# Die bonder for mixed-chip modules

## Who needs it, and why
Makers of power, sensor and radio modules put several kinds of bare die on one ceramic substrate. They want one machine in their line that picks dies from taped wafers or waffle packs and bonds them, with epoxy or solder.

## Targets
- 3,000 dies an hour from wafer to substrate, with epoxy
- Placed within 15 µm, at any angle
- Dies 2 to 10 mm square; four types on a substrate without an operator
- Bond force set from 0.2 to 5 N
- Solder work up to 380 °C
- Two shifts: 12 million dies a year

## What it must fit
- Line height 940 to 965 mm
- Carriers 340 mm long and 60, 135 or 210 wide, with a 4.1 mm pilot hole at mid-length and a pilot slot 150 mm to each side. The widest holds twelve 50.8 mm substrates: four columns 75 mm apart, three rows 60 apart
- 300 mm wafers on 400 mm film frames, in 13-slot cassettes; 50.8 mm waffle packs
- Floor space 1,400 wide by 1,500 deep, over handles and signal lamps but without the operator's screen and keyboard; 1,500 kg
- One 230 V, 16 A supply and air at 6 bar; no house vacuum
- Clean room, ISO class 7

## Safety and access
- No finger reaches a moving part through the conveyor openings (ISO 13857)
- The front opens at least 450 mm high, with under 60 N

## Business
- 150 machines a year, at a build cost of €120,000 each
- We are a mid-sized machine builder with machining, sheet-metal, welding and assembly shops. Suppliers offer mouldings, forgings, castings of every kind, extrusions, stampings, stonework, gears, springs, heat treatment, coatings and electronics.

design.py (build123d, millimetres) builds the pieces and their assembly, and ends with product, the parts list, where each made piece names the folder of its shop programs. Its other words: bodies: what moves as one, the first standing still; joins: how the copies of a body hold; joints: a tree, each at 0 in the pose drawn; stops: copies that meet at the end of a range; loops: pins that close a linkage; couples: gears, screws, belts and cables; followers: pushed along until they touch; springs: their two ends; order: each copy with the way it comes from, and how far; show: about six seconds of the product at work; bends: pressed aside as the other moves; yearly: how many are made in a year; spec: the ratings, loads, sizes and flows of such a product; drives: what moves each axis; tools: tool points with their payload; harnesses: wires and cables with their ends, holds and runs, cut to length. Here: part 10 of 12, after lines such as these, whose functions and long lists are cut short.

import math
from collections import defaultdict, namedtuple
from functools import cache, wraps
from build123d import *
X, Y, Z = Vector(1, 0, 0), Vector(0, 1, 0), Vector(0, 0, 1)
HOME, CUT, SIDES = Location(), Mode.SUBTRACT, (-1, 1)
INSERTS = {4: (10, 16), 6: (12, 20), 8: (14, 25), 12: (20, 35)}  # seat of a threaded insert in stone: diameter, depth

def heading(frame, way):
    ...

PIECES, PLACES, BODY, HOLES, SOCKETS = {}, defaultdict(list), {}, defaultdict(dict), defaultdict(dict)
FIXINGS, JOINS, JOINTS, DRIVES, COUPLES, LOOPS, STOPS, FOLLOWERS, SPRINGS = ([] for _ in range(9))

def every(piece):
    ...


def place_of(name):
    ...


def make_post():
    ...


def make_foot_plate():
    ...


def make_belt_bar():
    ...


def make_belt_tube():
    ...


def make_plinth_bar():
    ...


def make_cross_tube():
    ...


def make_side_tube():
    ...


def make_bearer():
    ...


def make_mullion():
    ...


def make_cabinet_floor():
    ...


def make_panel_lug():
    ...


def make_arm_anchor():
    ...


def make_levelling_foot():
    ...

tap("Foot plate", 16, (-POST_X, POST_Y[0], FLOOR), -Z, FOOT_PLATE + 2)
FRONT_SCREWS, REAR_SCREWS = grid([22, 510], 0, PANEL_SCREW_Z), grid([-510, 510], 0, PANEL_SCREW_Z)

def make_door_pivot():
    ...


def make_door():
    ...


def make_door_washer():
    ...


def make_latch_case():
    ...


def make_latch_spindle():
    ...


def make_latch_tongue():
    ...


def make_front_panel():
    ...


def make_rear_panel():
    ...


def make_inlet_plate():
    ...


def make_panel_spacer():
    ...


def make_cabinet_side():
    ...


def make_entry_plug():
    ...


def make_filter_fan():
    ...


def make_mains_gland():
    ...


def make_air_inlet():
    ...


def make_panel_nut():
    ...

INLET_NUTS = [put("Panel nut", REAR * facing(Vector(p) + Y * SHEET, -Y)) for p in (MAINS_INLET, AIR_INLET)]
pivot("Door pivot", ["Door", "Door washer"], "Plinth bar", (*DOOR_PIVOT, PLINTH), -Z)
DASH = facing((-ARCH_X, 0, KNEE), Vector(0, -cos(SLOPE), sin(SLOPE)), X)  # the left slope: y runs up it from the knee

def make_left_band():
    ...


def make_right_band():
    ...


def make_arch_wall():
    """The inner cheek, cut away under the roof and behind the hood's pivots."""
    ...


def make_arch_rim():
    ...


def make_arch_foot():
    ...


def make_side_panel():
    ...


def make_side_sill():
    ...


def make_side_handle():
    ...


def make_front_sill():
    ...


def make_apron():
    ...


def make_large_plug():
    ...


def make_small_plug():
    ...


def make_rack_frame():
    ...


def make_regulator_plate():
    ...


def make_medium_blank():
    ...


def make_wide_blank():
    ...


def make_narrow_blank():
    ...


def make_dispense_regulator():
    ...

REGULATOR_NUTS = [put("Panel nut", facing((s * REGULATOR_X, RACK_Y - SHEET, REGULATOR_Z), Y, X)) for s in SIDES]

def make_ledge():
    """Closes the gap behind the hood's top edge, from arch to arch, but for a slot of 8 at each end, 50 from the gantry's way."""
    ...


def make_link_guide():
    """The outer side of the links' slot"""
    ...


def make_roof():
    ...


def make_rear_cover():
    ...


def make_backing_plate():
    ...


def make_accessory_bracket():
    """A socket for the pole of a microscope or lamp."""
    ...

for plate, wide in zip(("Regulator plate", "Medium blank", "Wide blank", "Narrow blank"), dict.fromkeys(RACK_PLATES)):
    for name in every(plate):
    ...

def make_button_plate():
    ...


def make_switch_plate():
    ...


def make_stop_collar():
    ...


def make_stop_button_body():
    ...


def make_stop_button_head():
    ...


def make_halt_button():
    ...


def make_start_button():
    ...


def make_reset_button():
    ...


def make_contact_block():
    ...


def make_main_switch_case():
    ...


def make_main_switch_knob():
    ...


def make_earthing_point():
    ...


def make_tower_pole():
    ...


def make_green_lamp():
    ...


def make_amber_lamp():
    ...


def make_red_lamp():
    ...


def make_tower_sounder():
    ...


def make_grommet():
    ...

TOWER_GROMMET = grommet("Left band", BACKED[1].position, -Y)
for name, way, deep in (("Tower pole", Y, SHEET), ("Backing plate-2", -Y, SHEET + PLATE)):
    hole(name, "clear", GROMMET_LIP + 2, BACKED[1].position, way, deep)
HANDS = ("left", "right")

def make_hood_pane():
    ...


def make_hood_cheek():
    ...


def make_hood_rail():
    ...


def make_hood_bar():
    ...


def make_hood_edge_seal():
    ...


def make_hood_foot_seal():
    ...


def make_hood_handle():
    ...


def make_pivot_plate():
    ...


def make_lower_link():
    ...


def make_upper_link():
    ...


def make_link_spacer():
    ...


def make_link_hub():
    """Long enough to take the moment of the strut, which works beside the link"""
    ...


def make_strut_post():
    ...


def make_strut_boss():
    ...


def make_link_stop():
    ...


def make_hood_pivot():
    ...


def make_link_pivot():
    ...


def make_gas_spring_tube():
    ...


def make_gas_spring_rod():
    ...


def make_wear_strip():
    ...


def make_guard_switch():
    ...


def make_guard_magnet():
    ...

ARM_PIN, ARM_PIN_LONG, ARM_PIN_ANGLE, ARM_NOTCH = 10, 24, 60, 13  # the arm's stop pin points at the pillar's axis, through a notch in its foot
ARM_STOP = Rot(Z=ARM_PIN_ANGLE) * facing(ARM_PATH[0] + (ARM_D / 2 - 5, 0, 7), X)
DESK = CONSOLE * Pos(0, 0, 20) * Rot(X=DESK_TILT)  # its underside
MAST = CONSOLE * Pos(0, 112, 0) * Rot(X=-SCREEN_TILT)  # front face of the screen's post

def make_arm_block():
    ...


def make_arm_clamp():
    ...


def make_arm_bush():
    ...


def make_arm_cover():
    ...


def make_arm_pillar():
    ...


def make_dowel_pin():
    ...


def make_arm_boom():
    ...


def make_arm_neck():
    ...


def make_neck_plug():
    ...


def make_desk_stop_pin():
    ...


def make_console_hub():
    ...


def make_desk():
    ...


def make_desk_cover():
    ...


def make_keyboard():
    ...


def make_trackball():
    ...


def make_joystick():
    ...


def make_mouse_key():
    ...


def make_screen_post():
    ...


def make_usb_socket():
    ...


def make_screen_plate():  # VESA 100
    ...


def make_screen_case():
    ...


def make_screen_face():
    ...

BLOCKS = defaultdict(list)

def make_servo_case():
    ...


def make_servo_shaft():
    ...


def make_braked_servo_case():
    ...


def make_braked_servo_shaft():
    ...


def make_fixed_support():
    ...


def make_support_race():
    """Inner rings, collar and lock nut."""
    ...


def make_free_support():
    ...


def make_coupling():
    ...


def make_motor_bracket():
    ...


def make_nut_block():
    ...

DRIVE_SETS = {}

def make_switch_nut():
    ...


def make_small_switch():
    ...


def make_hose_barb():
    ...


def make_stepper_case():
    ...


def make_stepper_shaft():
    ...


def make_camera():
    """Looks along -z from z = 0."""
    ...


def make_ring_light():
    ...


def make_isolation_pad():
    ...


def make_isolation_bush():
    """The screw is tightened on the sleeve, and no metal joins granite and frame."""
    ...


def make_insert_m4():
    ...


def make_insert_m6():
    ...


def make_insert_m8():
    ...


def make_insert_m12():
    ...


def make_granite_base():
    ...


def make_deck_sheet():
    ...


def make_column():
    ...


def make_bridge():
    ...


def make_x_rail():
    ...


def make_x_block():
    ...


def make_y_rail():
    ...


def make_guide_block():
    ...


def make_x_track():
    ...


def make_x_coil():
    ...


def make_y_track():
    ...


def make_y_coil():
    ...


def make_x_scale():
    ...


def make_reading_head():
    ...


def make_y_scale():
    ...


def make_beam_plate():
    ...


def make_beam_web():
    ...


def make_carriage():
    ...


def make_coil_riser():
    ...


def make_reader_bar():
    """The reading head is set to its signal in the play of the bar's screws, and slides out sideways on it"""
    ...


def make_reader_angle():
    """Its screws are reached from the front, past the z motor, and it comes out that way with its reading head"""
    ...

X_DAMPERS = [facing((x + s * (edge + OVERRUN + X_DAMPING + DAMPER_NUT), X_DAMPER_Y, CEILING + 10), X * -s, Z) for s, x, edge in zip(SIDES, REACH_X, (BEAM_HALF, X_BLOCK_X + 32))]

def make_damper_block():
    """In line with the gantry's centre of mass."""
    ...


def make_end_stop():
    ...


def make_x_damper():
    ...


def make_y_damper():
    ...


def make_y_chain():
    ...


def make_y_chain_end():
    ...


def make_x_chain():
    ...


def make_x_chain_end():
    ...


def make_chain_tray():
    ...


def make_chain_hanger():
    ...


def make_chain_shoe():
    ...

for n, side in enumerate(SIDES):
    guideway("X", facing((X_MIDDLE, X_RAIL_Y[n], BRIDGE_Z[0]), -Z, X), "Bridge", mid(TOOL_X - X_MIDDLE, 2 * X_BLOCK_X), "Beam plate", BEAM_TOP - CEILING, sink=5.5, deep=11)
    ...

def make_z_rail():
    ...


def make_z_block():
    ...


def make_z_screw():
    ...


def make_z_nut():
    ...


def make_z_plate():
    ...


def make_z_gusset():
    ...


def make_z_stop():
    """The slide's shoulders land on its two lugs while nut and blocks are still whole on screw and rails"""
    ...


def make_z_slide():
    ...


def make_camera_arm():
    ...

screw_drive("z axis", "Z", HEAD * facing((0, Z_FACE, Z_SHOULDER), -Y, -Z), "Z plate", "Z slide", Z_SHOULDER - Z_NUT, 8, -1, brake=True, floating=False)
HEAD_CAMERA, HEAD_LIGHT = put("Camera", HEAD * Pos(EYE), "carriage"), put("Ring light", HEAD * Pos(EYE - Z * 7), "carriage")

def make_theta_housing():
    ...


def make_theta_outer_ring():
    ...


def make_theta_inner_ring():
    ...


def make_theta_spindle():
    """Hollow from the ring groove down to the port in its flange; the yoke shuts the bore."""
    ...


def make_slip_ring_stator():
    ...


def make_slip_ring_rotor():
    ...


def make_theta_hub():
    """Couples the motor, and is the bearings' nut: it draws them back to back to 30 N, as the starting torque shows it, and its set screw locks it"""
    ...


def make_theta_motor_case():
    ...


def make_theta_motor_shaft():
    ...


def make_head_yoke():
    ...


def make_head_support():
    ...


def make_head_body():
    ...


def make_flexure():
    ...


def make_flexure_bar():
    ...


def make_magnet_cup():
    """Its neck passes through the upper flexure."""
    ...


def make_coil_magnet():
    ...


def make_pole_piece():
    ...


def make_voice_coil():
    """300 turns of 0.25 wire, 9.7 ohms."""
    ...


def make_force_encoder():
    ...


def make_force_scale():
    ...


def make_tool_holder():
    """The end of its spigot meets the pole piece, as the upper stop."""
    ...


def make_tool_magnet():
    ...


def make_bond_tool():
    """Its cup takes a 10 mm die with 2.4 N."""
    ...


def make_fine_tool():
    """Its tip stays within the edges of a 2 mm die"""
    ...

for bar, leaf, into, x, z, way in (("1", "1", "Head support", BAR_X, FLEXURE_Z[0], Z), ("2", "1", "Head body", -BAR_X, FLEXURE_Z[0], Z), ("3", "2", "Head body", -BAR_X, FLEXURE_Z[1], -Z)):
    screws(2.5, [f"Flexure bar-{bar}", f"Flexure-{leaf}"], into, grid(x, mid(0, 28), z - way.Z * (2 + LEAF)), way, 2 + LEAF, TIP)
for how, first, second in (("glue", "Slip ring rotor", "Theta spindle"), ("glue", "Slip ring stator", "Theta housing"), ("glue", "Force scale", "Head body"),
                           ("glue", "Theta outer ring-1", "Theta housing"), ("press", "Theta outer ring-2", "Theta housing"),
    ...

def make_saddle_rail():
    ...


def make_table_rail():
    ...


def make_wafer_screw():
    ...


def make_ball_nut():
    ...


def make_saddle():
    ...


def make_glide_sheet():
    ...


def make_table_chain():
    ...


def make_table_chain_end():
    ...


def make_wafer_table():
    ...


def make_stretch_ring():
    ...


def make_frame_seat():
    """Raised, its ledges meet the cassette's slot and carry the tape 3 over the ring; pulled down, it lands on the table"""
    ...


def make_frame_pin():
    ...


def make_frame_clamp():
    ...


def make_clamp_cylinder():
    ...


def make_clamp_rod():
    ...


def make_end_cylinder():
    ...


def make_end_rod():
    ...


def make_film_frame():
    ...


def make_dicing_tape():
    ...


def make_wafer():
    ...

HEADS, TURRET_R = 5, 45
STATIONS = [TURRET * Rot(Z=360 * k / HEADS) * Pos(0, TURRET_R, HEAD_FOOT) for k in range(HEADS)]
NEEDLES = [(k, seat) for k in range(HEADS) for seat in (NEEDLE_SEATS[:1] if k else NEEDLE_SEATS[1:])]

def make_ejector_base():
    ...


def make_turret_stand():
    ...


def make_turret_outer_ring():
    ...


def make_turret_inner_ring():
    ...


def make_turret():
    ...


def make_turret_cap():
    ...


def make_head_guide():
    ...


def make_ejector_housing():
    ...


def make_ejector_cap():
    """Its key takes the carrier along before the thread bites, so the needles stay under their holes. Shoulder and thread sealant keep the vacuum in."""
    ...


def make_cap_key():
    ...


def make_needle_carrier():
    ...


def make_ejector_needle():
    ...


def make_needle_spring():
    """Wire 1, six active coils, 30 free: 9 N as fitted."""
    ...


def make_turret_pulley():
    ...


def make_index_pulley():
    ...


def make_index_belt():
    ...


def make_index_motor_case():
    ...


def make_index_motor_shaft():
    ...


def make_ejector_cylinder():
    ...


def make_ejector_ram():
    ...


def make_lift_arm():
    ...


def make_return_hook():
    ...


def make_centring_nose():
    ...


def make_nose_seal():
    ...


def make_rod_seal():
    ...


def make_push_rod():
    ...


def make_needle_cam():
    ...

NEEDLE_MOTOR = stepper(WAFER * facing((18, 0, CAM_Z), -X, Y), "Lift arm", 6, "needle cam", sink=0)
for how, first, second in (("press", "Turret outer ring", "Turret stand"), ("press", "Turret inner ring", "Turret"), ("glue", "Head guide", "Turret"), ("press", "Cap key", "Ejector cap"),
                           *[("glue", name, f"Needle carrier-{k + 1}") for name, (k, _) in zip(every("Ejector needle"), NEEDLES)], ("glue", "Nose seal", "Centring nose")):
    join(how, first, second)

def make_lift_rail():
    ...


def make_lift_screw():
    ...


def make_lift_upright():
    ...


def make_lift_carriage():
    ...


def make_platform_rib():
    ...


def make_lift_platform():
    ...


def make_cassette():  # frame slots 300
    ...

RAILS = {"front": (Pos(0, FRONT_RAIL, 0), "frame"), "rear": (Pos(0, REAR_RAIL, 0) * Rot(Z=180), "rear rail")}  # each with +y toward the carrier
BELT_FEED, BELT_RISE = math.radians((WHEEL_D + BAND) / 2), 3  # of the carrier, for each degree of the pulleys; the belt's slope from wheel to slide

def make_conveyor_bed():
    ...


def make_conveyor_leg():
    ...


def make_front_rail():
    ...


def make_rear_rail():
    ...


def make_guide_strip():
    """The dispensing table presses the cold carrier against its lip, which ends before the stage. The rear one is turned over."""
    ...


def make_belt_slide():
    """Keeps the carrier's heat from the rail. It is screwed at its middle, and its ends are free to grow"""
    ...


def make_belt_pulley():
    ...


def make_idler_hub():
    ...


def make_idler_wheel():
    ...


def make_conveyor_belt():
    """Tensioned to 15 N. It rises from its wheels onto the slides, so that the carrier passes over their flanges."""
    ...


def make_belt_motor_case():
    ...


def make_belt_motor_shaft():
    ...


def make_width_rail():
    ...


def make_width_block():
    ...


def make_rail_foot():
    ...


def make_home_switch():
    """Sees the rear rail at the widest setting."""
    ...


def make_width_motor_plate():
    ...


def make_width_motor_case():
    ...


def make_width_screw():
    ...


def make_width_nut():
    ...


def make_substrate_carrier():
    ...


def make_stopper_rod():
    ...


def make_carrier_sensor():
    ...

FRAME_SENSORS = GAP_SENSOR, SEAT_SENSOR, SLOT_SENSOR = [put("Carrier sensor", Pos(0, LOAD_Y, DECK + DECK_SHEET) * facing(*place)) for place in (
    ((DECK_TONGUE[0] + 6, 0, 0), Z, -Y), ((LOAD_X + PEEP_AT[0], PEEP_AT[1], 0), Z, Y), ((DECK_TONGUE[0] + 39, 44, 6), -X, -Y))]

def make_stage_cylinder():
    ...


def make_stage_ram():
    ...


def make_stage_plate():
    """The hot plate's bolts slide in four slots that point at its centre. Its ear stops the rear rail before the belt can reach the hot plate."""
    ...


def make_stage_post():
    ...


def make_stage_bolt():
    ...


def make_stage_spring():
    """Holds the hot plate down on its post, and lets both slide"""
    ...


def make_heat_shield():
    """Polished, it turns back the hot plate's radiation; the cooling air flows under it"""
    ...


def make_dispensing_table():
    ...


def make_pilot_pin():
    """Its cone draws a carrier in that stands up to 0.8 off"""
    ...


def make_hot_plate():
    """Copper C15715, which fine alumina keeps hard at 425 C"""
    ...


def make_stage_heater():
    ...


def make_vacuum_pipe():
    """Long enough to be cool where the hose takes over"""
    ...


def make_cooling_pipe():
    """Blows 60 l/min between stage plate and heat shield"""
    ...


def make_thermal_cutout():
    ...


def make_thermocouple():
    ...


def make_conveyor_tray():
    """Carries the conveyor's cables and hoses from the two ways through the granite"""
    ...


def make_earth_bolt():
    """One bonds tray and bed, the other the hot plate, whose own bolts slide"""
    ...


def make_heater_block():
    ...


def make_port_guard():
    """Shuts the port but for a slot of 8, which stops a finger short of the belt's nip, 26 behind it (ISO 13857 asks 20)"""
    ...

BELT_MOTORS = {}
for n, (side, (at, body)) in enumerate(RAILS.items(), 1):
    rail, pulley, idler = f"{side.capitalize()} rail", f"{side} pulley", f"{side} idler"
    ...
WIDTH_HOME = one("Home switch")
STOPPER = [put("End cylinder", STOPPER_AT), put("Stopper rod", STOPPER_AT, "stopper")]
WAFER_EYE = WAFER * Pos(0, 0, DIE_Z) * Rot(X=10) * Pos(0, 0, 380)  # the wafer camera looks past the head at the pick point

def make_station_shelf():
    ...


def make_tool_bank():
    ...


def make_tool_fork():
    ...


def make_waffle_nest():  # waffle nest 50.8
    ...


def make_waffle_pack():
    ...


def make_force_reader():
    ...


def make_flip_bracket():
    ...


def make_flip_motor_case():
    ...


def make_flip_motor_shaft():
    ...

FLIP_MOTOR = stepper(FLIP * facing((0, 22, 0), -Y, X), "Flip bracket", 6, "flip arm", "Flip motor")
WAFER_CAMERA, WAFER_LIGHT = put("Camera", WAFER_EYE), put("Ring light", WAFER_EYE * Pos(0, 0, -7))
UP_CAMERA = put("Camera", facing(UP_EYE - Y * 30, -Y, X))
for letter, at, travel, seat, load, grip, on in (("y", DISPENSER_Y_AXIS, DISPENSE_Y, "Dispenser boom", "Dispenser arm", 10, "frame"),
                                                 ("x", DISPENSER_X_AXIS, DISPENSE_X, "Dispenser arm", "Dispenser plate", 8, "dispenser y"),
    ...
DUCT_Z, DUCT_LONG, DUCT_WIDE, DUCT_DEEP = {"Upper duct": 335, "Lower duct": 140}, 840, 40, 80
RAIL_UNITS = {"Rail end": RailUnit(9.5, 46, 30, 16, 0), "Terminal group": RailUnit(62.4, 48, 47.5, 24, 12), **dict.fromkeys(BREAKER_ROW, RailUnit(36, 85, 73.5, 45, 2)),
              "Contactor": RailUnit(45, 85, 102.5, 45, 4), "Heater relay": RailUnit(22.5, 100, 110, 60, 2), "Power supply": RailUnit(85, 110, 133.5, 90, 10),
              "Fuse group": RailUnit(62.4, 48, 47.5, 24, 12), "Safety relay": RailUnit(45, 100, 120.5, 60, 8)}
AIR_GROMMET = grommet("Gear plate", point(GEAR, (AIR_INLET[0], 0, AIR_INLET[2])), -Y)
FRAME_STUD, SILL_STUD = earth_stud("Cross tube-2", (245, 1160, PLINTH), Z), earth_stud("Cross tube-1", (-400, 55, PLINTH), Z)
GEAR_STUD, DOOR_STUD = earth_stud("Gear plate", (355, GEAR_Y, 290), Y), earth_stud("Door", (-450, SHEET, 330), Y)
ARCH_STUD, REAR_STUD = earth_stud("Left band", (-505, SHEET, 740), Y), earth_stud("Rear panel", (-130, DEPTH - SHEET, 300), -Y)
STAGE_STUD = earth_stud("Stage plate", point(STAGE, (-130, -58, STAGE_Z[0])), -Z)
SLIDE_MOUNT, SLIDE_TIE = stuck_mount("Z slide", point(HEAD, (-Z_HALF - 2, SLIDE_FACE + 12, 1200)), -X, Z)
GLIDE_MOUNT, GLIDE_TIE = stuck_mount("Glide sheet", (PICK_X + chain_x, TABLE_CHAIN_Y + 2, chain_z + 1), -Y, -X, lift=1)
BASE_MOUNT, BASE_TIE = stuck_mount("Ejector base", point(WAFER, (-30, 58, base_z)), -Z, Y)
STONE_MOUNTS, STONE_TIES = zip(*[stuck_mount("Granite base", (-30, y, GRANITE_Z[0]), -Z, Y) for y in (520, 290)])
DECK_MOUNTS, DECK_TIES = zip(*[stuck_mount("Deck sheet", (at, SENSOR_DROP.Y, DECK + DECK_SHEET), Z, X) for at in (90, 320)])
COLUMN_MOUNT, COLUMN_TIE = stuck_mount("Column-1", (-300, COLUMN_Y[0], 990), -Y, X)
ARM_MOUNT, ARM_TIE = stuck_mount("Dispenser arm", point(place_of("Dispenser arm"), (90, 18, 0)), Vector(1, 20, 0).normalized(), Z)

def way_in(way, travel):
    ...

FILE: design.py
class Bench:
    """Steps of one assembly. Each screw follows as soon as all that it holds is there."""

    def __init__(self, name=None):
        self.name, self.steps, self.copies = name, [], set()

    def fit(self, names, way=Z, travel=80, **how):
        """One step. A piece's name stands for all its copies that are still to be fitted; way is where they come from, or a list of moves."""
        names = [c for n in ([names] if isinstance(names, str) else names) for c in ([n] if n in BODY else every(n)) if c not in FITTED]
        return self.add(names, names, way, travel, how)

    def each(self, *names, way=Z, travel=80):
        for name in names:
            self.fit(name, way, travel)
        return self

    def mount(self, other, way=Z, travel=80):
        self.steps.append({"group": other.name, "steps": other.steps})
        return self.add([f"@{other.name}"], other.copies, way, travel, {})

    def add(self, names, copies, way, travel, how):
        self.steps.append({"put": names, **(how or (way_in(way, travel) if self.copies else {}))})
        self.copies.update(copies)
        FITTED.update(copies)
        for fixing in FIXINGS:
            if fixing.holds <= self.copies and fixing.screws[0] not in FITTED:
                self.steps.append({"put": fixing.screws, **way_in([fixing.way * (fixing.length + 1), *fixing.via] if fixing.via else fixing.way, fixing.length + 1)})
                FITTED.update(fixing.screws)
        return self

    def drive(self, axis):
        """A ball screw with its supports, then the motor."""
        s = DRIVE_SETS[axis]
        spindle = Bench(f"{axis} spindle").fit(s["screw"]).each(s["nut"], s["block"], way=s["along"], travel=s["length"] + 20)
        spindle.fit([s["support"], s["race"]], -s["along"], 60).fit(s["coupling"], -s["along"], 20)
        if "free" in s:
            spindle.fit(s["free"], s["along"], 20)
        motor = Bench(f"{axis} motor").fit(s["bracket"]).fit([s["case"], s["shaft"]], -s["along"], 30)
        return self.mount(spindle, s["up"]).mount(motor, [s["along"] * -16, s["up"] * 80])


FITTED = set()


def frame_bench():
    b = Bench("frame").fit("Cabinet floor").each("Cross tube", "Side tube", "Post", "Mullion").fit("Foot plate", -Z)
    b.fit("Plinth bar", -Z).each("Panel lug", "Bearer", travel=300).each("Belt bar", "Belt tube", "Arm anchor")
    b.fit("Side tie rail", -X, 130).each("Rear tie rail", "Cross tie bar").fit("Inlet plate", Y).fit([FRAME_STUD, SILL_STUD])
    return b.fit("Levelling foot", -Z)


def gear_bench():
    b = Bench("electrical plate").fit("Gear plate").each(AIR_GROMMET, "Servo drive", "Din rail", "Board spacer", "Interface board", way=Y)
    units = [name for piece in RAIL_UNITS for name in every(piece)]
    return b.each(*sorted(units, key=lambda name: place_of(name).position.X), way=X, travel=800).each(GEAR_STUD, "Riser duct", list(DUCT_Z), way=Y)


def ejector_bench():
    stand = Bench("turret stand").fit("Turret stand")
    for n, way in ((1, -Z), (2, Z)):
        stand.fit([f"Turret outer ring-{n}", f"Turret inner ring-{n}"], way, 40)
    stand.fit(["Index motor case", "Index motor shaft"]).fit("Turret").fit(["Turret pulley", "Index pulley"], -Z, 40).fit("Index belt", in_place="wound").fit("Head guide")
    for n in range(1, HEADS + 1):
        needles = [name for name, (k, _) in zip(every("Ejector needle"), NEEDLES) if k + 1 == n]
        cap = Bench(f"ejector cap {n}").fit(f"Ejector cap-{n}").fit(f"Cap key-{n}", heading(STATIONS[n - 1], X), 10)
        stand.mount(Bench(f"ejector head {n}").each(f"Ejector housing-{n}", f"Needle carrier-{n}", needles, f"Needle spring-{n}").mount(cap), Z, 100)
    stand.fit("Turret cap")
    arm = Bench("needle drive").each("Lift arm", "Rod seal", "Centring nose", "Nose seal").fit("Push rod", -Z, 120).fit(NEEDLE_MOTOR, X, 60).fit("Needle cam", [X * -14, Z * -40])
    arm.fit("Return hook", Y).fit(["Ejector cylinder", "Ejector ram"], -Z)
    return Bench("ejector").fit("Ejector base").mount(arm).mount(stand, -Y, 100).fit(BASE_MOUNT, -Z)


def base_bench():
    b, inserts = Bench("base").fit("Granite base"), [name for d in INSERTS for name in every(f"Insert m{d}")]
    for way in (Z, -Z, -Y, Y):
        b.fit([name for name in inserts if heading(place_of(name), -Z).dot(way) > 0.5], way, 40)
    return b.each("Deck sheet", FRAME_SENSORS, DECK_MOUNTS).fit(STONE_MOUNTS, -Z).fit("Cable ladder", Y).mount(ejector_bench(), -Z, 260)


def wafer_table_bench():
    saddle = Bench("saddle").fit("Saddle").fit(BLOCKS["Table"])
    table = Bench("wafer table").fit("Wafer table").fit("Table rail", -Z).fit(["Clamp cylinder", "Clamp rod", *every("End cylinder")[:2], "End rod"], -Z).fit("Stretch ring")
    table.mount(Bench("frame seat").each("Frame seat", "Frame pin"))
    return saddle, table.mount(Bench("wafer").each("Dicing tape", "Film frame", "Wafer")).fit("Frame clamp")


def lift_bench():
    cradle = Bench("lift cradle").fit("Lift carriage").fit("Platform rib", -Y)
    return Bench("cassette lift").fit("Lift upright").fit("Lift rail", -Y).fit(BLOCKS["Lift"], Z, 400).drive("cassette lift").mount(cradle, -Y)


def conveyor_bench():
    rails = []
    for n, (side, (at, _)) in enumerate(RAILS.items(), 1):
        inward = heading(at, Y)
        b = Bench(f"{side} rail").fit(f"{side.capitalize()} rail").fit(BELT_MOTORS[side], -inward).each(f"Belt pulley-{n}", every("Belt slide")[2 * n - 2:2 * n], way=inward)
        rails.append(b.fit([f"Idler hub-{n}", f"Idler wheel-{n}"], inward).fit(f"Conveyor belt-{n}", in_place="wound").fit(f"Guide strip-{n}"))
    flip = Bench("flip unit").fit("Flip bracket").fit(FLIP_MOTOR, Y).fit("Flip arm", -Y).fit(["Flip cylinder", "Flip nozzle"])
    shelf = Bench("stations").each("Station shelf", "Tool bank", "Tool fork", "Waffle nest", "Force reader").mount(flip)
    shelf.mount(Bench("upward camera").each("Up camera housing", "Mirror prism", "Dome light", "Calibration target").fit(UP_CAMERA, -Y))
    stage = Bench("hot plate").fit("Hot plate").fit("Vacuum pipe", -Z).fit("Stage heater", -Y, 200).fit(["Thermal cutout", "Thermocouple", "Earth bolt-2"], -Z)
    lifter = Bench("stage").fit("Stage plate").fit([*every("Stage cylinder")[:2], *every("Stage ram")[:2], STAGE_STUD, "Cooling pipe"], -Z)
    lifter.each("Heat shield", "Stage post").mount(stage, -Y, 260).fit("Stage spring", -Z)
    table = Bench("dispensing table").each("Dispensing table", "Pilot pin").fit(["Stage cylinder-3", "Stage ram-3"], -Z)
    motor = Bench("width motor").fit("Width motor plate").fit(["Width motor case", "Width screw", WIDTH_HOME], Y, 240)
    b = Bench("conveyor").fit("Conveyor bed").fit("Width rail").fit("Width block", Y).mount(lifter).mount(table).mount(rails[1].each("Rail foot", "Width nut", way=Y)).mount(motor, Y, 240)
    b.fit(["Gripper actuator", "Gripper carriage"], -Y).fit("Gripper arm", -Y).fit(["Gripper case", "Gripper jaw"], -Z)
    return b.mount(rails[0].mount(shelf, -Y)).each(STOPPER, "Carrier sensor", "Needle sensor", "Conveyor tray", "Earth bolt", "Heater block").fit("Hose trough", -Z)


def dispenser_bench():
    b = Bench("dispenser").fit("Dispenser boom").fit("Boom flange", Y).fit("Boom cover", -Y).each(["Dispenser y actuator", "Dispenser y carriage"], "Dispenser arm", way=X)
    b.each(["Dispenser x actuator", "Dispenser x carriage"], "Dispenser plate", ["Dispenser z actuator", "Dispenser z carriage"], way=-Y)
    return b.mount(Bench("syringe").each("Syringe holder", "Syringe", travel=200), -Y).fit(ARM_MOUNT, Y, 20)


def bond_head_bench():
    motor = Bench("magnet circuit").fit("Magnet cup").each("Coil magnet", "Pole piece", way=-Z)
    body = Bench("floating body").each("Head body", "Voice coil").each("Tool holder", "Tool magnet", way=-Z).fit("Force scale", X)
    head = Bench("flexure head").fit("Head yoke").fit("Flexure-2", -Z).mount(motor, -Z)
    head.each("Theta spindle", ["Slip ring rotor", "Slip ring stator"], ["Theta outer ring-1", "Theta inner ring-1"])  # the magnet cup's rim stands on the anvil
    head.mount(body, -Z).fit("Flexure bar-3").each("Head support", "Flexure-1", "Flexure bar", way=-Z).fit("Force encoder", X)
    b = Bench("bond head").fit("Theta housing").fit(["Theta outer ring-2", "Theta inner ring-2"], Z, 40)
    return b.mount(head, -Z).fit("Theta hub").fit(["Theta motor case", "Theta motor shaft"])


def gantry_bench():
    z_axis = Bench("z axis").fit("Z plate").fit("Z gusset", Y).fit("Z rail", -Y).fit("Z block", Z, 150).drive("z axis").fit("Z slide", -Y).fit("Z stop", -Z).fit(SLIDE_MOUNT, -X).mount(bond_head_bench(), -Y)
    z_axis.fit("Camera arm", X).fit(HEAD_CAMERA, Z, 120).fit(HEAD_LIGHT, -Z)
    riser = Bench("y motor").each("Coil riser", "Y coil").mount(Bench("y reading head").fit("Reader angle").fit("Reading head-3", -X), -Y)
    carriage = Bench("carriage").each("Carriage", BLOCKS["Y"]).fit("Y damper-1", -Y).fit("Y damper-2", Y).fit("Chain shoe", -Z).mount(z_axis, [Z * -3, Y * -3, Z * -120]).mount(riser)
    beam = Bench("beam").fit("Beam plate").fit("Beam web", -Z).each("X coil", "Reader bar", "Reading head").each("Y track", "Y rail", way=-Z).fit("Y scale", X, 20)
    b = Bench("gantry").fit("Bridge").each("X rail", "X track", "X scale", way=-Z).fit("X block", X, 700).mount(beam, -Z).fit(["Y chain", "Y chain end"], -Z).mount(carriage, -Y, 500)
    camera = Bench("wafer camera").fit("Wafer camera arm").fit(WAFER_CAMERA, heading(WAFER_EYE, -Y)).fit(WAFER_LIGHT, heading(WAFER_EYE, -Z))
    b.each("End stop", "Chain hanger", way=-Z).mount(camera, -Y).fit("Tie mount", -Y)
    for n, at in enumerate(X_DAMPERS, 1):
        b.mount(Bench(f"x stop {n}").fit(f"Damper block-{n}").fit(f"X damper-{n}", heading(at, Z)), -Z, 60)
    return b


def arch_bench(n, side):
    out = X * side
    b = Bench(f"{HANDS[n - 1]} arch").fit("Left band" if side < 0 else "Right band").fit(f"Arch wall-{n}", -out)
    b.each(f"Pivot plate-{n}", f"Strut boss-{n}", f"Arch tie rail-{n}", f"Arch rim-{n}", way=out, travel=130).fit(f"Arch foot-{n}", -Z).each(f"Wear strip-{n}", f"Link stop-{n}", every("Link spacer")[2 * n - 2:2 * n], way=-out)
    b.each(f"Link guide-{n}", f"Port guard-{n}", way=-out)
    if side < 0:
        up = heading(DASH, Z)
        b.each("Button plate", "Stop collar", ["Stop button body", "Stop button head"], ["Halt button", "Start button", "Reset button"], way=up).fit("Contact block", -up, 20)
        b.each("Switch plate", ["Main switch case", "Main switch knob"], "Earthing point", way=-Y).fit(ARCH_STUD, Y).fit("Guard switch-1", X)
        b.fit("Backing plate-2", -Y).fit(TOWER_GROMMET, Y).fit(["Tower pole", "Green lamp", "Amber lamp", "Red lamp", "Tower sounder"], Y)
    return b


def hood_bench():
    b = Bench("hood").fit("Hood bar").fit("Hood cheek-1", -X).fit("Hood cheek-2", X).fit("Hood pane", heading(DASH, Z)).fit("Hood rail", -Z, 110)
    for n, side in enumerate(SIDES, 1):
        b.each(f"Hood edge seal-{n}", [f"Lower link-{n}", f"Upper link-{n}"], way=X * side).fit(every("Link hub")[2 * n - 2:2 * n], X * -side, 20)
    return b.fit("Hood handle", -Y).fit("Hood foot seal", -Z).fit("Guard magnet-1", Y)


def console_bench():
    up, back = heading(DESK, Z), heading(MAST, Y)
    post = Bench("screen").fit("Screen post").each("Screen plate", "Usb socket", ["Screen case", "Screen face"], way=-back)
    return Bench("console").fit("Console hub").each("Desk", "Keyboard", "Trackball", "Joystick", "Mouse key", way=up).fit("Desk cover", -Z).mount(post, back)


def machine_order():
    b = Bench().mount(frame_bench()).fit("Guard switch-2", -X).fit(["Mains gland", "Air inlet"], Y).fit(INLET_NUTS, -Y).mount(gear_bench(), Z, 560)
    b.mount(Bench("air plate").fit("Air plate").each("Air service unit", "Valve terminal", way=-X), [X * -20, Y * -200, Z * 560])
    b.fit("Computer", travel=560).fit("Vacuum pump", [Z * 20, Y * -200, Z * 540]).fit("Isolation pad").fit("Isolation bush", -Z, 130)
    b.mount(base_bench(), Z, 200).mount(lift_bench(), Z, 700).each("Lift platform", "Cassette", travel=250)
    saddle, table = wafer_table_bench()
    b.fit("Glide sheet").fit(GLIDE_MOUNT, -Y).each(["Table chain", "Table chain end"], "Saddle rail").fit(BLOCKS["Saddle"], X, 650).drive("wafer x").mount(saddle).drive("wafer y").mount(table, -Y, 700)
    b.each("Column", every("Dowel pin")[1:], "Conveyor leg").fit(COLUMN_MOUNT, -Y).mount(conveyor_bench(), Z, 600)
    b.fit("Chain tray", Z, 400).fit(["X chain", "X chain end"], Z, 400).mount(dispenser_bench(), Z, 500).mount(gantry_bench(), Z, 500)
    for n, side in enumerate(SIDES, 1):
        b.mount(arch_bench(n, side), X * side, 200)
    b.mount(Bench("sill").fit("Front sill").fit("Backing plate-1", Y).fit("Accessory bracket", -Y), -Y).mount(Bench("apron").fit("Apron").fit(["Large plug", "Small plug"], -Y), -Y)
    rack = Bench("rack").fit("Rack frame").fit(["Regulator plate", "Medium blank", "Wide blank", "Narrow blank"], -Y).fit("Dispense regulator", Y).each(REGULATOR_NUTS, "Ledge", way=-Y)
    b.mount(rack.fit("Work lamp", -Z), Z, 600).fit("Rear cover", Y).fit("Roof", Z, 250)
    b.fit("Bond tool-1", -Z, 20).fit(["Bond tool", "Fine tool"], -Y, 30).fit("Waffle pack", Z, 20).fit("Substrate carrier", X, 650)
    b.mount(hood_bench(), -Y, 300)
    for n, side in enumerate(SIDES, 1):
        out = X * side
        b.each(f"Strut post-{n}", [f"Gas spring tube-{n}", f"Gas spring rod-{n}"], way=out, travel=140)
    arm = Bench("arm").fit("Arm boom").fit("Arm pillar", -Z).each("Arm neck", "Neck plug", "Desk stop pin")
    b.fit("Arm block", -Y).fit("Arm bush").fit("Dowel pin-1", heading(ARM_STOP, -Z), ARM_PIN_LONG).mount(arm).fit("Arm clamp", -Y).mount(console_bench()).fit("Arm cover", -Z)
    door = Bench("door").fit("Door").fit(["Guard magnet-2", DOOR_STUD], Y).fit(["Latch case", "Latch spindle"], -Y)
    b.fit("Door washer", -Y).mount(door, -Y).fit("Latch tongue", Y, 100)
    for n, side in enumerate(SIDES, 1):
        out = X * side
        b.fit(f"Side sill-{n}", out).mount(Bench(f"side panel {n}").fit(f"Side panel-{n}").fit(every("Side handle")[2 * n - 2:2 * n], out), out)
        b.mount(Bench(f"cabinet side {n}").fit(f"Cabinet side-{n}").fit(every("Entry plug")[3 * n - 3:3 * n], out), out)
    b.mount(Bench("front panel").fit("Front panel").fit(every("Panel spacer")[:len(FRONT_SCREWS)], Y), -Y)
    b.mount(Bench("rear panel").fit("Rear panel").fit(["Panel spacer", REAR_STUD], -Y).fit("Filter fan", Y, 100), Y, 120)
    return b.steps


def conveyed(travel):
    """The carrier so far along the conveyor, with the pulleys that take it there."""
    return {"carrier": travel, **{f"{side} pulley": round(travel / BELT_FEED) for side in RAILS}}


if __name__ == "__main__":
    assembly = Compound(children=[
        *[at * make_post() for at in PLACES["Post"]],  # Post
        *[at * make_foot_plate() for at in PLACES["Foot plate"]],  # Foot plate
        *[at * make_belt_bar() for at in PLACES["Belt bar"]],  # Belt bar
        *[at * make_belt_tube() for at in PLACES["Belt tube"]],  # Belt tube
        *[at * make_plinth_bar() for at in PLACES["Plinth bar"]],  # Plinth bar
        *[at * make_cross_tube() for at in PLACES["Cross tube"]],  # Cross tube
        *[at * make_side_tube() for at in PLACES["Side tube"]],  # Side tube
        *[at * make_bearer() for at in PLACES["Bearer"]],  # Bearer
        place_of("Mullion") * make_mullion(),  # Mullion-1
        place_of("Cabinet floor") * make_cabinet_floor(),  # Cabinet floor-1
        *[at * make_panel_lug() for at in PLACES["Panel lug"]],  # Panel lug
        place_of("Arm anchor") * make_arm_anchor(),  # Arm anchor-1
        *[at * make_levelling_foot() for at in PLACES["Levelling foot"]],  # Levelling foot
        *[at * make_door_pivot() for at in PLACES["Door pivot"]],  # Door pivot
        place_of("Door") * make_door(),  # Door-1
        place_of("Door washer") * make_door_washer(),  # Door washer-1
        place_of("Latch case") * make_latch_case(),  # Latch case-1
        place_of("Latch spindle") * make_latch_spindle(),  # Latch spindle-1
        place_of("Latch tongue") * make_latch_tongue(),  # Latch tongue-1
        place_of("Front panel") * make_front_panel(),  # Front panel-1
        place_of("Rear panel") * make_rear_panel(),  # Rear panel-1
        place_of("Inlet plate") * make_inlet_plate(),  # Inlet plate-1
        *[at * make_panel_spacer() for at in PLACES["Panel spacer"]],  # Panel spacer
        *[at * make_cabinet_side() for at in PLACES["Cabinet side"]],  # Cabinet side
        *[at * make_entry_plug() for at in PLACES["Entry plug"]],  # Entry plug
        *[at * make_filter_fan() for at in PLACES["Filter fan"]],  # Filter fan
        place_of("Mains gland") * make_mains_gland(),  # Mains gland-1
        place_of("Air inlet") * make_air_inlet(),  # Air inlet-1
        *[at * make_panel_nut() for at in PLACES["Panel nut"]],  # Panel nut
        place_of("Left band") * make_left_band(),  # Left band-1
        place_of("Right band") * make_right_band(),  # Right band-1
        *[at * make_arch_wall() for at in PLACES["Arch wall"]],  # Arch wall
        *[at * make_arch_rim() for at in PLACES["Arch rim"]],  # Arch rim
        *[at * make_arch_foot() for at in PLACES["Arch foot"]],  # Arch foot
        *[at * make_side_panel() for at in PLACES["Side panel"]],  # Side panel
        *[at * make_side_sill() for at in PLACES["Side sill"]],  # Side sill
        *[at * make_side_handle() for at in PLACES["Side handle"]],  # Side handle
        place_of("Front sill") * make_front_sill(),  # Front sill-1
        place_of("Apron") * make_apron(),  # Apron-1
        *[at * make_large_plug() for at in PLACES["Large plug"]],  # Large plug
        *[at * make_small_plug() for at in PLACES["Small plug"]],  # Small plug
        place_of("Rack frame") * make_rack_frame(),  # Rack frame-1
        *[at * make_regulator_plate() for at in PLACES["Regulator plate"]],  # Regulator plate
        *[at * make_medium_blank() for at in PLACES["Medium blank"]],  # Medium blank
        place_of("Wide blank") * make_wide_blank(),  # Wide blank-1
        *[at * make_narrow_blank() for at in PLACES["Narrow blank"]],  # Narrow blank
        *[at * make_dispense_regulator() for at in PLACES["Dispense regulator"]],  # Dispense regulator
        place_of("Ledge") * make_ledge(),  # Ledge-1
        *[at * make_link_guide() for at in PLACES["Link guide"]],  # Link guide
        *[at * make_port_guard() for at in PLACES["Port guard"]],  # Port guard
        place_of("Roof") * make_roof(),  # Roof-1
        place_of("Rear cover") * make_rear_cover(),  # Rear cover-1
        *[at * make_backing_plate() for at in PLACES["Backing plate"]],  # Backing plate
        place_of("Accessory bracket") * make_accessory_bracket(),  # Accessory bracket-1
        place_of("Button plate") * make_button_plate(),  # Button plate-1
        place_of("Switch plate") * make_switch_plate(),  # Switch plate-1
        place_of("Stop collar") * make_stop_collar(),  # Stop collar-1
        place_of("Stop button body") * make_stop_button_body(),  # Stop button body-1
        place_of("Stop button head") * make_stop_button_head(),  # Stop button head-1
        place_of("Halt button") * make_halt_button(),  # Halt button-1
        place_of("Start button") * make_start_button(),  # Start button-1
        place_of("Reset button") * make_reset_button(),  # Reset button-1
        *[at * make_contact_block() for at in PLACES["Contact block"]],  # Contact block
        place_of("Main switch case") * make_main_switch_case(),  # Main switch case-1
        place_of("Main switch knob") * make_main_switch_knob(),  # Main switch knob-1
        place_of("Earthing point") * make_earthing_point(),  # Earthing point-1
        place_of("Tower pole") * make_tower_pole(),  # Tower pole-1
        place_of("Green lamp") * make_green_lamp(),  # Green lamp-1
        place_of("Amber lamp") * make_amber_lamp(),  # Amber lamp-1
        place_of("Red lamp") * make_red_lamp(),  # Red lamp-1
        place_of("Tower sounder") * make_tower_sounder(),  # Tower sounder-1
        *[at * make_grommet() for at in PLACES["Grommet"]],  # Grommet
        place_of("Hood pane") * make_hood_pane(),  # Hood pane-1
        *[at * make_hood_cheek() for at in PLACES["Hood cheek"]],  # Hood cheek
        place_of("Hood rail") * make_hood_rail(),  # Hood rail-1
        *[at * make_hood_bar() for at in PLACES["Hood bar"]],  # Hood bar
        *[at * make_hood_edge_seal() for at in PLACES["Hood edge seal"]],  # Hood edge seal
        place_of("Hood foot seal") * make_hood_foot_seal(),  # Hood foot seal-1
        place_of("Hood handle") * make_hood_handle(),  # Hood handle-1
        *[at * make_pivot_plate() for at in PLACES["Pivot plate"]],  # Pivot plate
        *[at * make_lower_link() for at in PLACES["Lower link"]],  # Lower link
        *[at * make_upper_link() for at in PLACES["Upper link"]],  # Upper link
        *[at * make_link_spacer() for at in PLACES["Link spacer"]],  # Link spacer
        *[at * make_link_hub() for at in PLACES["Link hub"]],  # Link hub
        *[at * make_strut_post() for at in PLACES["Strut post"]],  # Strut post
        *[at * make_strut_boss() for at in PLACES["Strut boss"]],  # Strut boss
        *[at * make_link_stop() for at in PLACES["Link stop"]],  # Link stop
        *[at * make_hood_pivot() for at in PLACES["Hood pivot"]],  # Hood pivot
        *[at * make_link_pivot() for at in PLACES["Link pivot"]],  # Link pivot
        *[at * make_gas_spring_tube() for at in PLACES["Gas spring tube"]],  # Gas spring tube
        *[at * make_gas_spring_rod() for at in PLACES["Gas spring rod"]],  # Gas spring rod
        *[at * make_wear_strip() for at in PLACES["Wear strip"]],  # Wear strip
        *[at * make_guard_switch() for at in PLACES["Guard switch"]],  # Guard switch
        *[at * make_guard_magnet() for at in PLACES["Guard magnet"]],  # Guard magnet
        place_of("Arm block") * make_arm_block(),  # Arm block-1
        place_of("Arm clamp") * make_arm_clamp(),  # Arm clamp-1
        place_of("Arm bush") * make_arm_bush(),  # Arm bush-1
        place_of("Arm cover") * make_arm_cover(),  # Arm cover-1
        place_of("Arm pillar") * make_arm_pillar(),  # Arm pillar-1
        *[at * make_dowel_pin() for at in PLACES["Dowel pin"]],  # Dowel pin
        place_of("Arm boom") * make_arm_boom(),  # Arm boom-1
        place_of("Arm neck") * make_arm_neck(),  # Arm neck-1
        place_of("Neck plug") * make_neck_plug(),  # Neck plug-1
        place_of("Desk stop pin") * make_desk_stop_pin(),  # Desk stop pin-1
        place_of("Console hub") * make_console_hub(),  # Console hub-1
        place_of("Desk") * make_desk(),  # Desk-1
        place_of("Desk cover") * make_desk_cover(),  # Desk cover-1
        place_of("Keyboard") * make_keyboard(),  # Keyboard-1
        place_of("Trackball") * make_trackball(),  # Trackball-1
        place_of("Joystick") * make_joystick(),  # Joystick-1
        *[at * make_mouse_key() for at in PLACES["Mouse key"]],  # Mouse key
        place_of("Screen post") * make_screen_post(),  # Screen post-1
        place_of("Usb socket") * make_usb_socket(),  # Usb socket-1
        place_of("Screen plate") * make_screen_plate(),  # Screen plate-1
        place_of("Screen case") * make_screen_case(),  # Screen case-1
        place_of("Screen face") * make_screen_face(),  # Screen face-1
        *[at * make_servo_case() for at in PLACES["Servo case"]],  # Servo case
        *[at * make_servo_shaft() for at in PLACES["Servo shaft"]],  # Servo shaft
        *[at * make_braked_servo_case() for at in PLACES["Braked servo case"]],  # Braked servo case
        *[at * make_braked_servo_shaft() for at in PLACES["Braked servo shaft"]],  # Braked servo shaft
        *[at * make_fixed_support() for at in PLACES["Fixed support"]],  # Fixed support
        *[at * make_support_race() for at in PLACES["Support race"]],  # Support race
        *[at * make_free_support() for at in PLACES["Free support"]],  # Free support
        *[at * make_coupling() for at in PLACES["Coupling"]],  # Coupling
        *[at * make_motor_bracket() for at in PLACES["Motor bracket"]],  # Motor bracket
        *[at * make_nut_block() for at in PLACES["Nut block"]],  # Nut block
        *[at * make_switch_nut() for at in PLACES["Switch nut"]],  # Switch nut
        *[at * make_small_switch() for at in PLACES["Small switch"]],  # Small switch
        *[at * make_hose_barb() for at in PLACES["Hose barb"]],  # Hose barb
        *[at * make_stepper_case() for at in PLACES["Stepper case"]],  # Stepper case
        *[at * make_stepper_shaft() for at in PLACES["Stepper shaft"]],  # Stepper shaft
        *[at * make_camera() for at in PLACES["Camera"]],  # Camera
        *[at * make_ring_light() for at in PLACES["Ring light"]],  # Ring light
        *[at * make_isolation_pad() for at in PLACES["Isolation pad"]],  # Isolation pad
        *[at * make_isolation_bush() for at in PLACES["Isolation bush"]],  # Isolation bush
        *[at * make_insert_m4() for at in PLACES["Insert m4"]],  # Insert m4
        *[at * make_insert_m6() for at in PLACES["Insert m6"]],  # Insert m6
        *[at * make_insert_m8() for at in PLACES["Insert m8"]],  # Insert m8
        *[at * make_insert_m12() for at in PLACES["Insert m12"]],  # Insert m12
        place_of("Granite base") * make_granite_base(),  # Granite base-1
        place_of("Deck sheet") * make_deck_sheet(),  # Deck sheet-1
        *[at * make_column() for at in PLACES["Column"]],  # Column
        place_of("Bridge") * make_bridge(),  # Bridge-1
        *[at * make_x_rail() for at in PLACES["X rail"]],  # X rail
        *[at * make_x_block() for at in PLACES["X block"]],  # X block
        *[at * make_y_rail() for at in PLACES["Y rail"]],  # Y rail
        *[at * make_guide_block() for at in PLACES["Guide block"]],  # Guide block
        *[at * make_x_track() for at in PLACES["X track"]],  # X track
        *[at * make_x_coil() for at in PLACES["X coil"]],  # X coil
        place_of("Y track") * make_y_track(),  # Y track-1
        place_of("Y coil") * make_y_coil(),  # Y coil-1
        *[at * make_x_scale() for at in PLACES["X scale"]],  # X scale
        *[at * make_reading_head() for at in PLACES["Reading head"]],  # Reading head
        place_of("Y scale") * make_y_scale(),  # Y scale-1
        place_of("Beam plate") * make_beam_plate(),  # Beam plate-1
        *[at * make_beam_web() for at in PLACES["Beam web"]],  # Beam web
        place_of("Carriage") * make_carriage(),  # Carriage-1
        place_of("Coil riser") * make_coil_riser(),  # Coil riser-1
        *[at * make_reader_bar() for at in PLACES["Reader bar"]],  # Reader bar
        place_of("Reader angle") * make_reader_angle(),  # Reader angle-1
        *[at * make_damper_block() for at in PLACES["Damper block"]],  # Damper block
        *[at * make_end_stop() for at in PLACES["End stop"]],  # End stop
        *[at * make_x_damper() for at in PLACES["X damper"]],  # X damper
        *[at * make_y_damper() for at in PLACES["Y damper"]],  # Y damper
        place_of("Y chain") * make_y_chain(),  # Y chain-1
        place_of("Y chain end") * make_y_chain_end(),  # Y chain end-1
        place_of("X chain") * make_x_chain(),  # X chain-1
        place_of("X chain end") * make_x_chain_end(),  # X chain end-1
        place_of("Chain tray") * make_chain_tray(),  # Chain tray-1
        place_of("Chain hanger") * make_chain_hanger(),  # Chain hanger-1
        place_of("Chain shoe") * make_chain_shoe(),  # Chain shoe-1
        *[at * make_z_rail() for at in PLACES["Z rail"]],  # Z rail
        *[at * make_z_block() for at in PLACES["Z block"]],  # Z block
        place_of("Z screw") * make_z_screw(),  # Z screw-1
        place_of("Z nut") * make_z_nut(),  # Z nut-1
        place_of("Z plate") * make_z_plate(),  # Z plate-1
        *[at * make_z_gusset() for at in PLACES["Z gusset"]],  # Z gusset
        place_of("Z stop") * make_z_stop(),  # Z stop-1
        place_of("Z slide") * make_z_slide(),  # Z slide-1
        place_of("Camera arm") * make_camera_arm(),  # Camera arm-1
        place_of("Theta housing") * make_theta_housing(),  # Theta housing-1
        *[at * make_theta_outer_ring() for at in PLACES["Theta outer ring"]],  # Theta outer ring
        *[at * make_theta_inner_ring() for at in PLACES["Theta inner ring"]],  # Theta inner ring
        place_of("Theta spindle") * make_theta_spindle(),  # Theta spindle-1
        place_of("Slip ring stator") * make_slip_ring_stator(),  # Slip ring stator-1
        place_of("Slip ring rotor") * make_slip_ring_rotor(),  # Slip ring rotor-1

        place_of("Theta hub") * make_theta_hub(),  # Theta hub-1
        place_of("Theta motor case") * make_theta_motor_case(),  # Theta motor case-1
        place_of("Theta motor shaft") * make_theta_motor_shaft(),  # Theta motor shaft-1
        place_of("Head yoke") * make_head_yoke(),  # Head yoke-1
        place_of("Head support") * make_head_support(),  # Head support-1
        place_of("Head body") * make_head_body(),  # Head body-1

        *[at * make_flexure() for at in PLACES["Flexure"]],  # Flexure
        *[at * make_flexure_bar() for at in PLACES["Flexure bar"]],  # Flexure bar
        place_of("Magnet cup") * make_magnet_cup(),  # Magnet cup-1
        place_of("Coil magnet") * make_coil_magnet(),  # Coil magnet-1
        place_of("Pole piece") * make_pole_piece(),  # Pole piece-1
        place_of("Voice coil") * make_voice_coil(),  # Voice coil-1
        place_of("Force encoder") * make_force_encoder(),  # Force encoder-1
        place_of("Force scale") * make_force_scale(),  # Force scale-1
        place_of("Tool holder") * make_tool_holder(),  # Tool holder-1
        place_of("Tool magnet") * make_tool_magnet(),  # Tool magnet-1
        *[at * make_bond_tool() for at in PLACES["Bond tool"]],  # Bond tool
        *[at * make_fine_tool() for at in PLACES["Fine tool"]],  # Fine tool
        *[at * make_saddle_rail() for at in PLACES["Saddle rail"]],  # Saddle rail
        *[at * make_table_rail() for at in PLACES["Table rail"]],  # Table rail
        *[at * make_wafer_screw() for at in PLACES["Wafer screw"]],  # Wafer screw
        *[at * make_ball_nut() for at in PLACES["Ball nut"]],  # Ball nut
        place_of("Saddle") * make_saddle(),  # Saddle-1
        place_of("Glide sheet") * make_glide_sheet(),  # Glide sheet-1
        place_of("Table chain") * make_table_chain(),  # Table chain-1
        place_of("Table chain end") * make_table_chain_end(),  # Table chain end-1
        place_of("Wafer table") * make_wafer_table(),  # Wafer table-1
        place_of("Stretch ring") * make_stretch_ring(),  # Stretch ring-1
        place_of("Frame seat") * make_frame_seat(),  # Frame seat-1
        *[at * make_frame_pin() for at in PLACES["Frame pin"]],  # Frame pin
        *[at * make_frame_clamp() for at in PLACES["Frame clamp"]],  # Frame clamp
        *[at * make_clamp_cylinder() for at in PLACES["Clamp cylinder"]],  # Clamp cylinder
        *[at * make_clamp_rod() for at in PLACES["Clamp rod"]],  # Clamp rod
        *[at * make_end_cylinder() for at in PLACES["End cylinder"]],  # End cylinder
        *[at * make_end_rod() for at in PLACES["End rod"]],  # End rod
        place_of("Film frame") * make_film_frame(),  # Film frame-1
        place_of("Dicing tape") * make_dicing_tape(),  # Dicing tape-1
        place_of("Wafer") * make_wafer(),  # Wafer-1
        place_of("Ejector base") * make_ejector_base(),  # Ejector base-1
        place_of("Turret stand") * make_turret_stand(),  # Turret stand-1
        *[at * make_turret_outer_ring() for at in PLACES["Turret outer ring"]],  # Turret outer ring
        *[at * make_turret_inner_ring() for at in PLACES["Turret inner ring"]],  # Turret inner ring
        place_of("Turret") * make_turret(),  # Turret-1
        place_of("Turret cap") * make_turret_cap(),  # Turret cap-1
        *[at * make_head_guide() for at in PLACES["Head guide"]],  # Head guide
        *[at * make_ejector_housing() for at in PLACES["Ejector housing"]],  # Ejector housing
        *[at * make_ejector_cap() for at in PLACES["Ejector cap"]],  # Ejector cap
        *[at * make_cap_key() for at in PLACES["Cap key"]],  # Cap key
        *[at * make_needle_carrier() for at in PLACES["Needle carrier"]],  # Needle carrier
        *[at * make_ejector_needle() for at in PLACES["Ejector needle"]],  # Ejector needle
        *[at * make_needle_spring() for at in PLACES["Needle spring"]],  # Needle spring
        place_of("Turret pulley") * make_turret_pulley(),  # Turret pulley-1
        place_of("Index pulley") * make_index_pulley(),  # Index pulley-1
        place_of("Index belt") * make_index_belt(),  # Index belt-1
        place_of("Index motor case") * make_index_motor_case(),  # Index motor case-1
        place_of("Index motor shaft") * make_index_motor_shaft(),  # Index motor shaft-1
        place_of("Ejector cylinder") * make_ejector_cylinder(),  # Ejector cylinder-1
        place_of("Ejector ram") * make_ejector_ram(),  # Ejector ram-1
        place_of("Lift arm") * make_lift_arm(),  # Lift arm-1
        place_of("Return hook") * make_return_hook(),  # Return hook-1
        place_of("Centring nose") * make_centring_nose(),  # Centring nose-1
        place_of("Nose seal") * make_nose_seal(),  # Nose seal-1
        place_of("Rod seal") * make_rod_seal(),  # Rod seal-1
        place_of("Push rod") * make_push_rod(),  # Push rod-1
        place_of("Needle cam") * make_needle_cam(),  # Needle cam-1
        *[at * make_lift_rail() for at in PLACES["Lift rail"]],  # Lift rail
        place_of("Lift screw") * make_lift_screw(),  # Lift screw-1
        place_of("Lift upright") * make_lift_upright(),  # Lift upright-1
        place_of("Lift carriage") * make_lift_carriage(),  # Lift carriage-1
        *[at * make_platform_rib() for at in PLACES["Platform rib"]],  # Platform rib
        place_of("Lift platform") * make_lift_platform(),  # Lift platform-1
        place_of("Cassette") * make_cassette(),  # Cassette-1
        place_of("Conveyor bed") * make_conveyor_bed(),  # Conveyor bed-1
        *[at * make_conveyor_leg() for at in PLACES["Conveyor leg"]],  # Conveyor leg
        place_of("Front rail") * make_front_rail(),  # Front rail-1
        place_of("Rear rail") * make_rear_rail(),  # Rear rail-1
        *[at * make_guide_strip() for at in PLACES["Guide strip"]],  # Guide strip
        *[at * make_belt_slide() for at in PLACES["Belt slide"]],  # Belt slide
        *[at * make_belt_motor_case() for at in PLACES["Belt motor case"]],  # Belt motor case
        *[at * make_belt_motor_shaft() for at in PLACES["Belt motor shaft"]],  # Belt motor shaft
        *[at * make_belt_pulley() for at in PLACES["Belt pulley"]],  # Belt pulley
        *[at * make_idler_hub() for at in PLACES["Idler hub"]],  # Idler hub
        *[at * make_idler_wheel() for at in PLACES["Idler wheel"]],  # Idler wheel
        *[at * make_conveyor_belt() for at in PLACES["Conveyor belt"]],  # Conveyor belt
        *[at * make_width_rail() for at in PLACES["Width rail"]],  # Width rail
        *[at * make_width_block() for at in PLACES["Width block"]],  # Width block
        *[at * make_rail_foot() for at in PLACES["Rail foot"]],  # Rail foot
        place_of("Home switch") * make_home_switch(),  # Home switch-1
        place_of("Width motor plate") * make_width_motor_plate(),  # Width motor plate-1
        place_of("Width motor case") * make_width_motor_case(),  # Width motor case-1
        place_of("Width screw") * make_width_screw(),  # Width screw-1
        place_of("Width nut") * make_width_nut(),  # Width nut-1
        place_of("Substrate carrier") * make_substrate_carrier(),  # Substrate carrier-1
        place_of("Stopper rod") * make_stopper_rod(),  # Stopper rod-1
        *[at * make_carrier_sensor() for at in PLACES["Carrier sensor"]],  # Carrier sensor
        *[at * make_stage_cylinder() for at in PLACES["Stage cylinder"]],  # Stage cylinder
        *[at * make_stage_ram() for at in PLACES["Stage ram"]],  # Stage ram
        place_of("Stage plate") * make_stage_plate(),  # Stage plate-1
        *[at * make_stage_post() for at in PLACES["Stage post"]],  # Stage post
        place_of("Heat shield") * make_heat_shield(),  # Heat shield-1
        *[at * make_stage_bolt() for at in PLACES["Stage bolt"]],  # Stage bolt
        *[at * make_stage_spring() for at in PLACES["Stage spring"]],  # Stage spring
        place_of("Dispensing table") * make_dispensing_table(),  # Dispensing table-1
        *[at * make_pilot_pin() for at in PLACES["Pilot pin"]],  # Pilot pin
        place_of("Hot plate") * make_hot_plate(),  # Hot plate-1
        *[at * make_stage_heater() for at in PLACES["Stage heater"]],  # Stage heater
        place_of("Vacuum pipe") * make_vacuum_pipe(),  # Vacuum pipe-1
        place_of("Cooling pipe") * make_cooling_pipe(),  # Cooling pipe-1
        place_of("Thermal cutout") * make_thermal_cutout(),  # Thermal cutout-1
        place_of("Thermocouple") * make_thermocouple(),  # Thermocouple-1
        place_of("Conveyor tray") * make_conveyor_tray(),  # Conveyor tray-1
        *[at * make_earth_bolt() for at in PLACES["Earth bolt"]],  # Earth bolt
        place_of("Heater block") * make_heater_block(),  # Heater block-1
        place_of("Station shelf") * make_station_shelf(),  # Station shelf-1
        place_of("Tool bank") * make_tool_bank(),  # Tool bank-1
        place_of("Tool fork") * make_tool_fork(),  # Tool fork-1
        place_of("Waffle nest") * make_waffle_nest(),  # Waffle nest-1
        *[at * make_waffle_pack() for at in PLACES["Waffle pack"]],  # Waffle pack
        place_of("Force reader") * make_force_reader(),  # Force reader-1
        place_of("Flip bracket") * make_flip_bracket(),  # Flip bracket-1
        place_of("Flip motor case") * make_flip_motor_case(),  # Flip motor case-1
        place_of("Flip motor shaft") * make_flip_motor_shaft(),  # Flip motor shaft-1
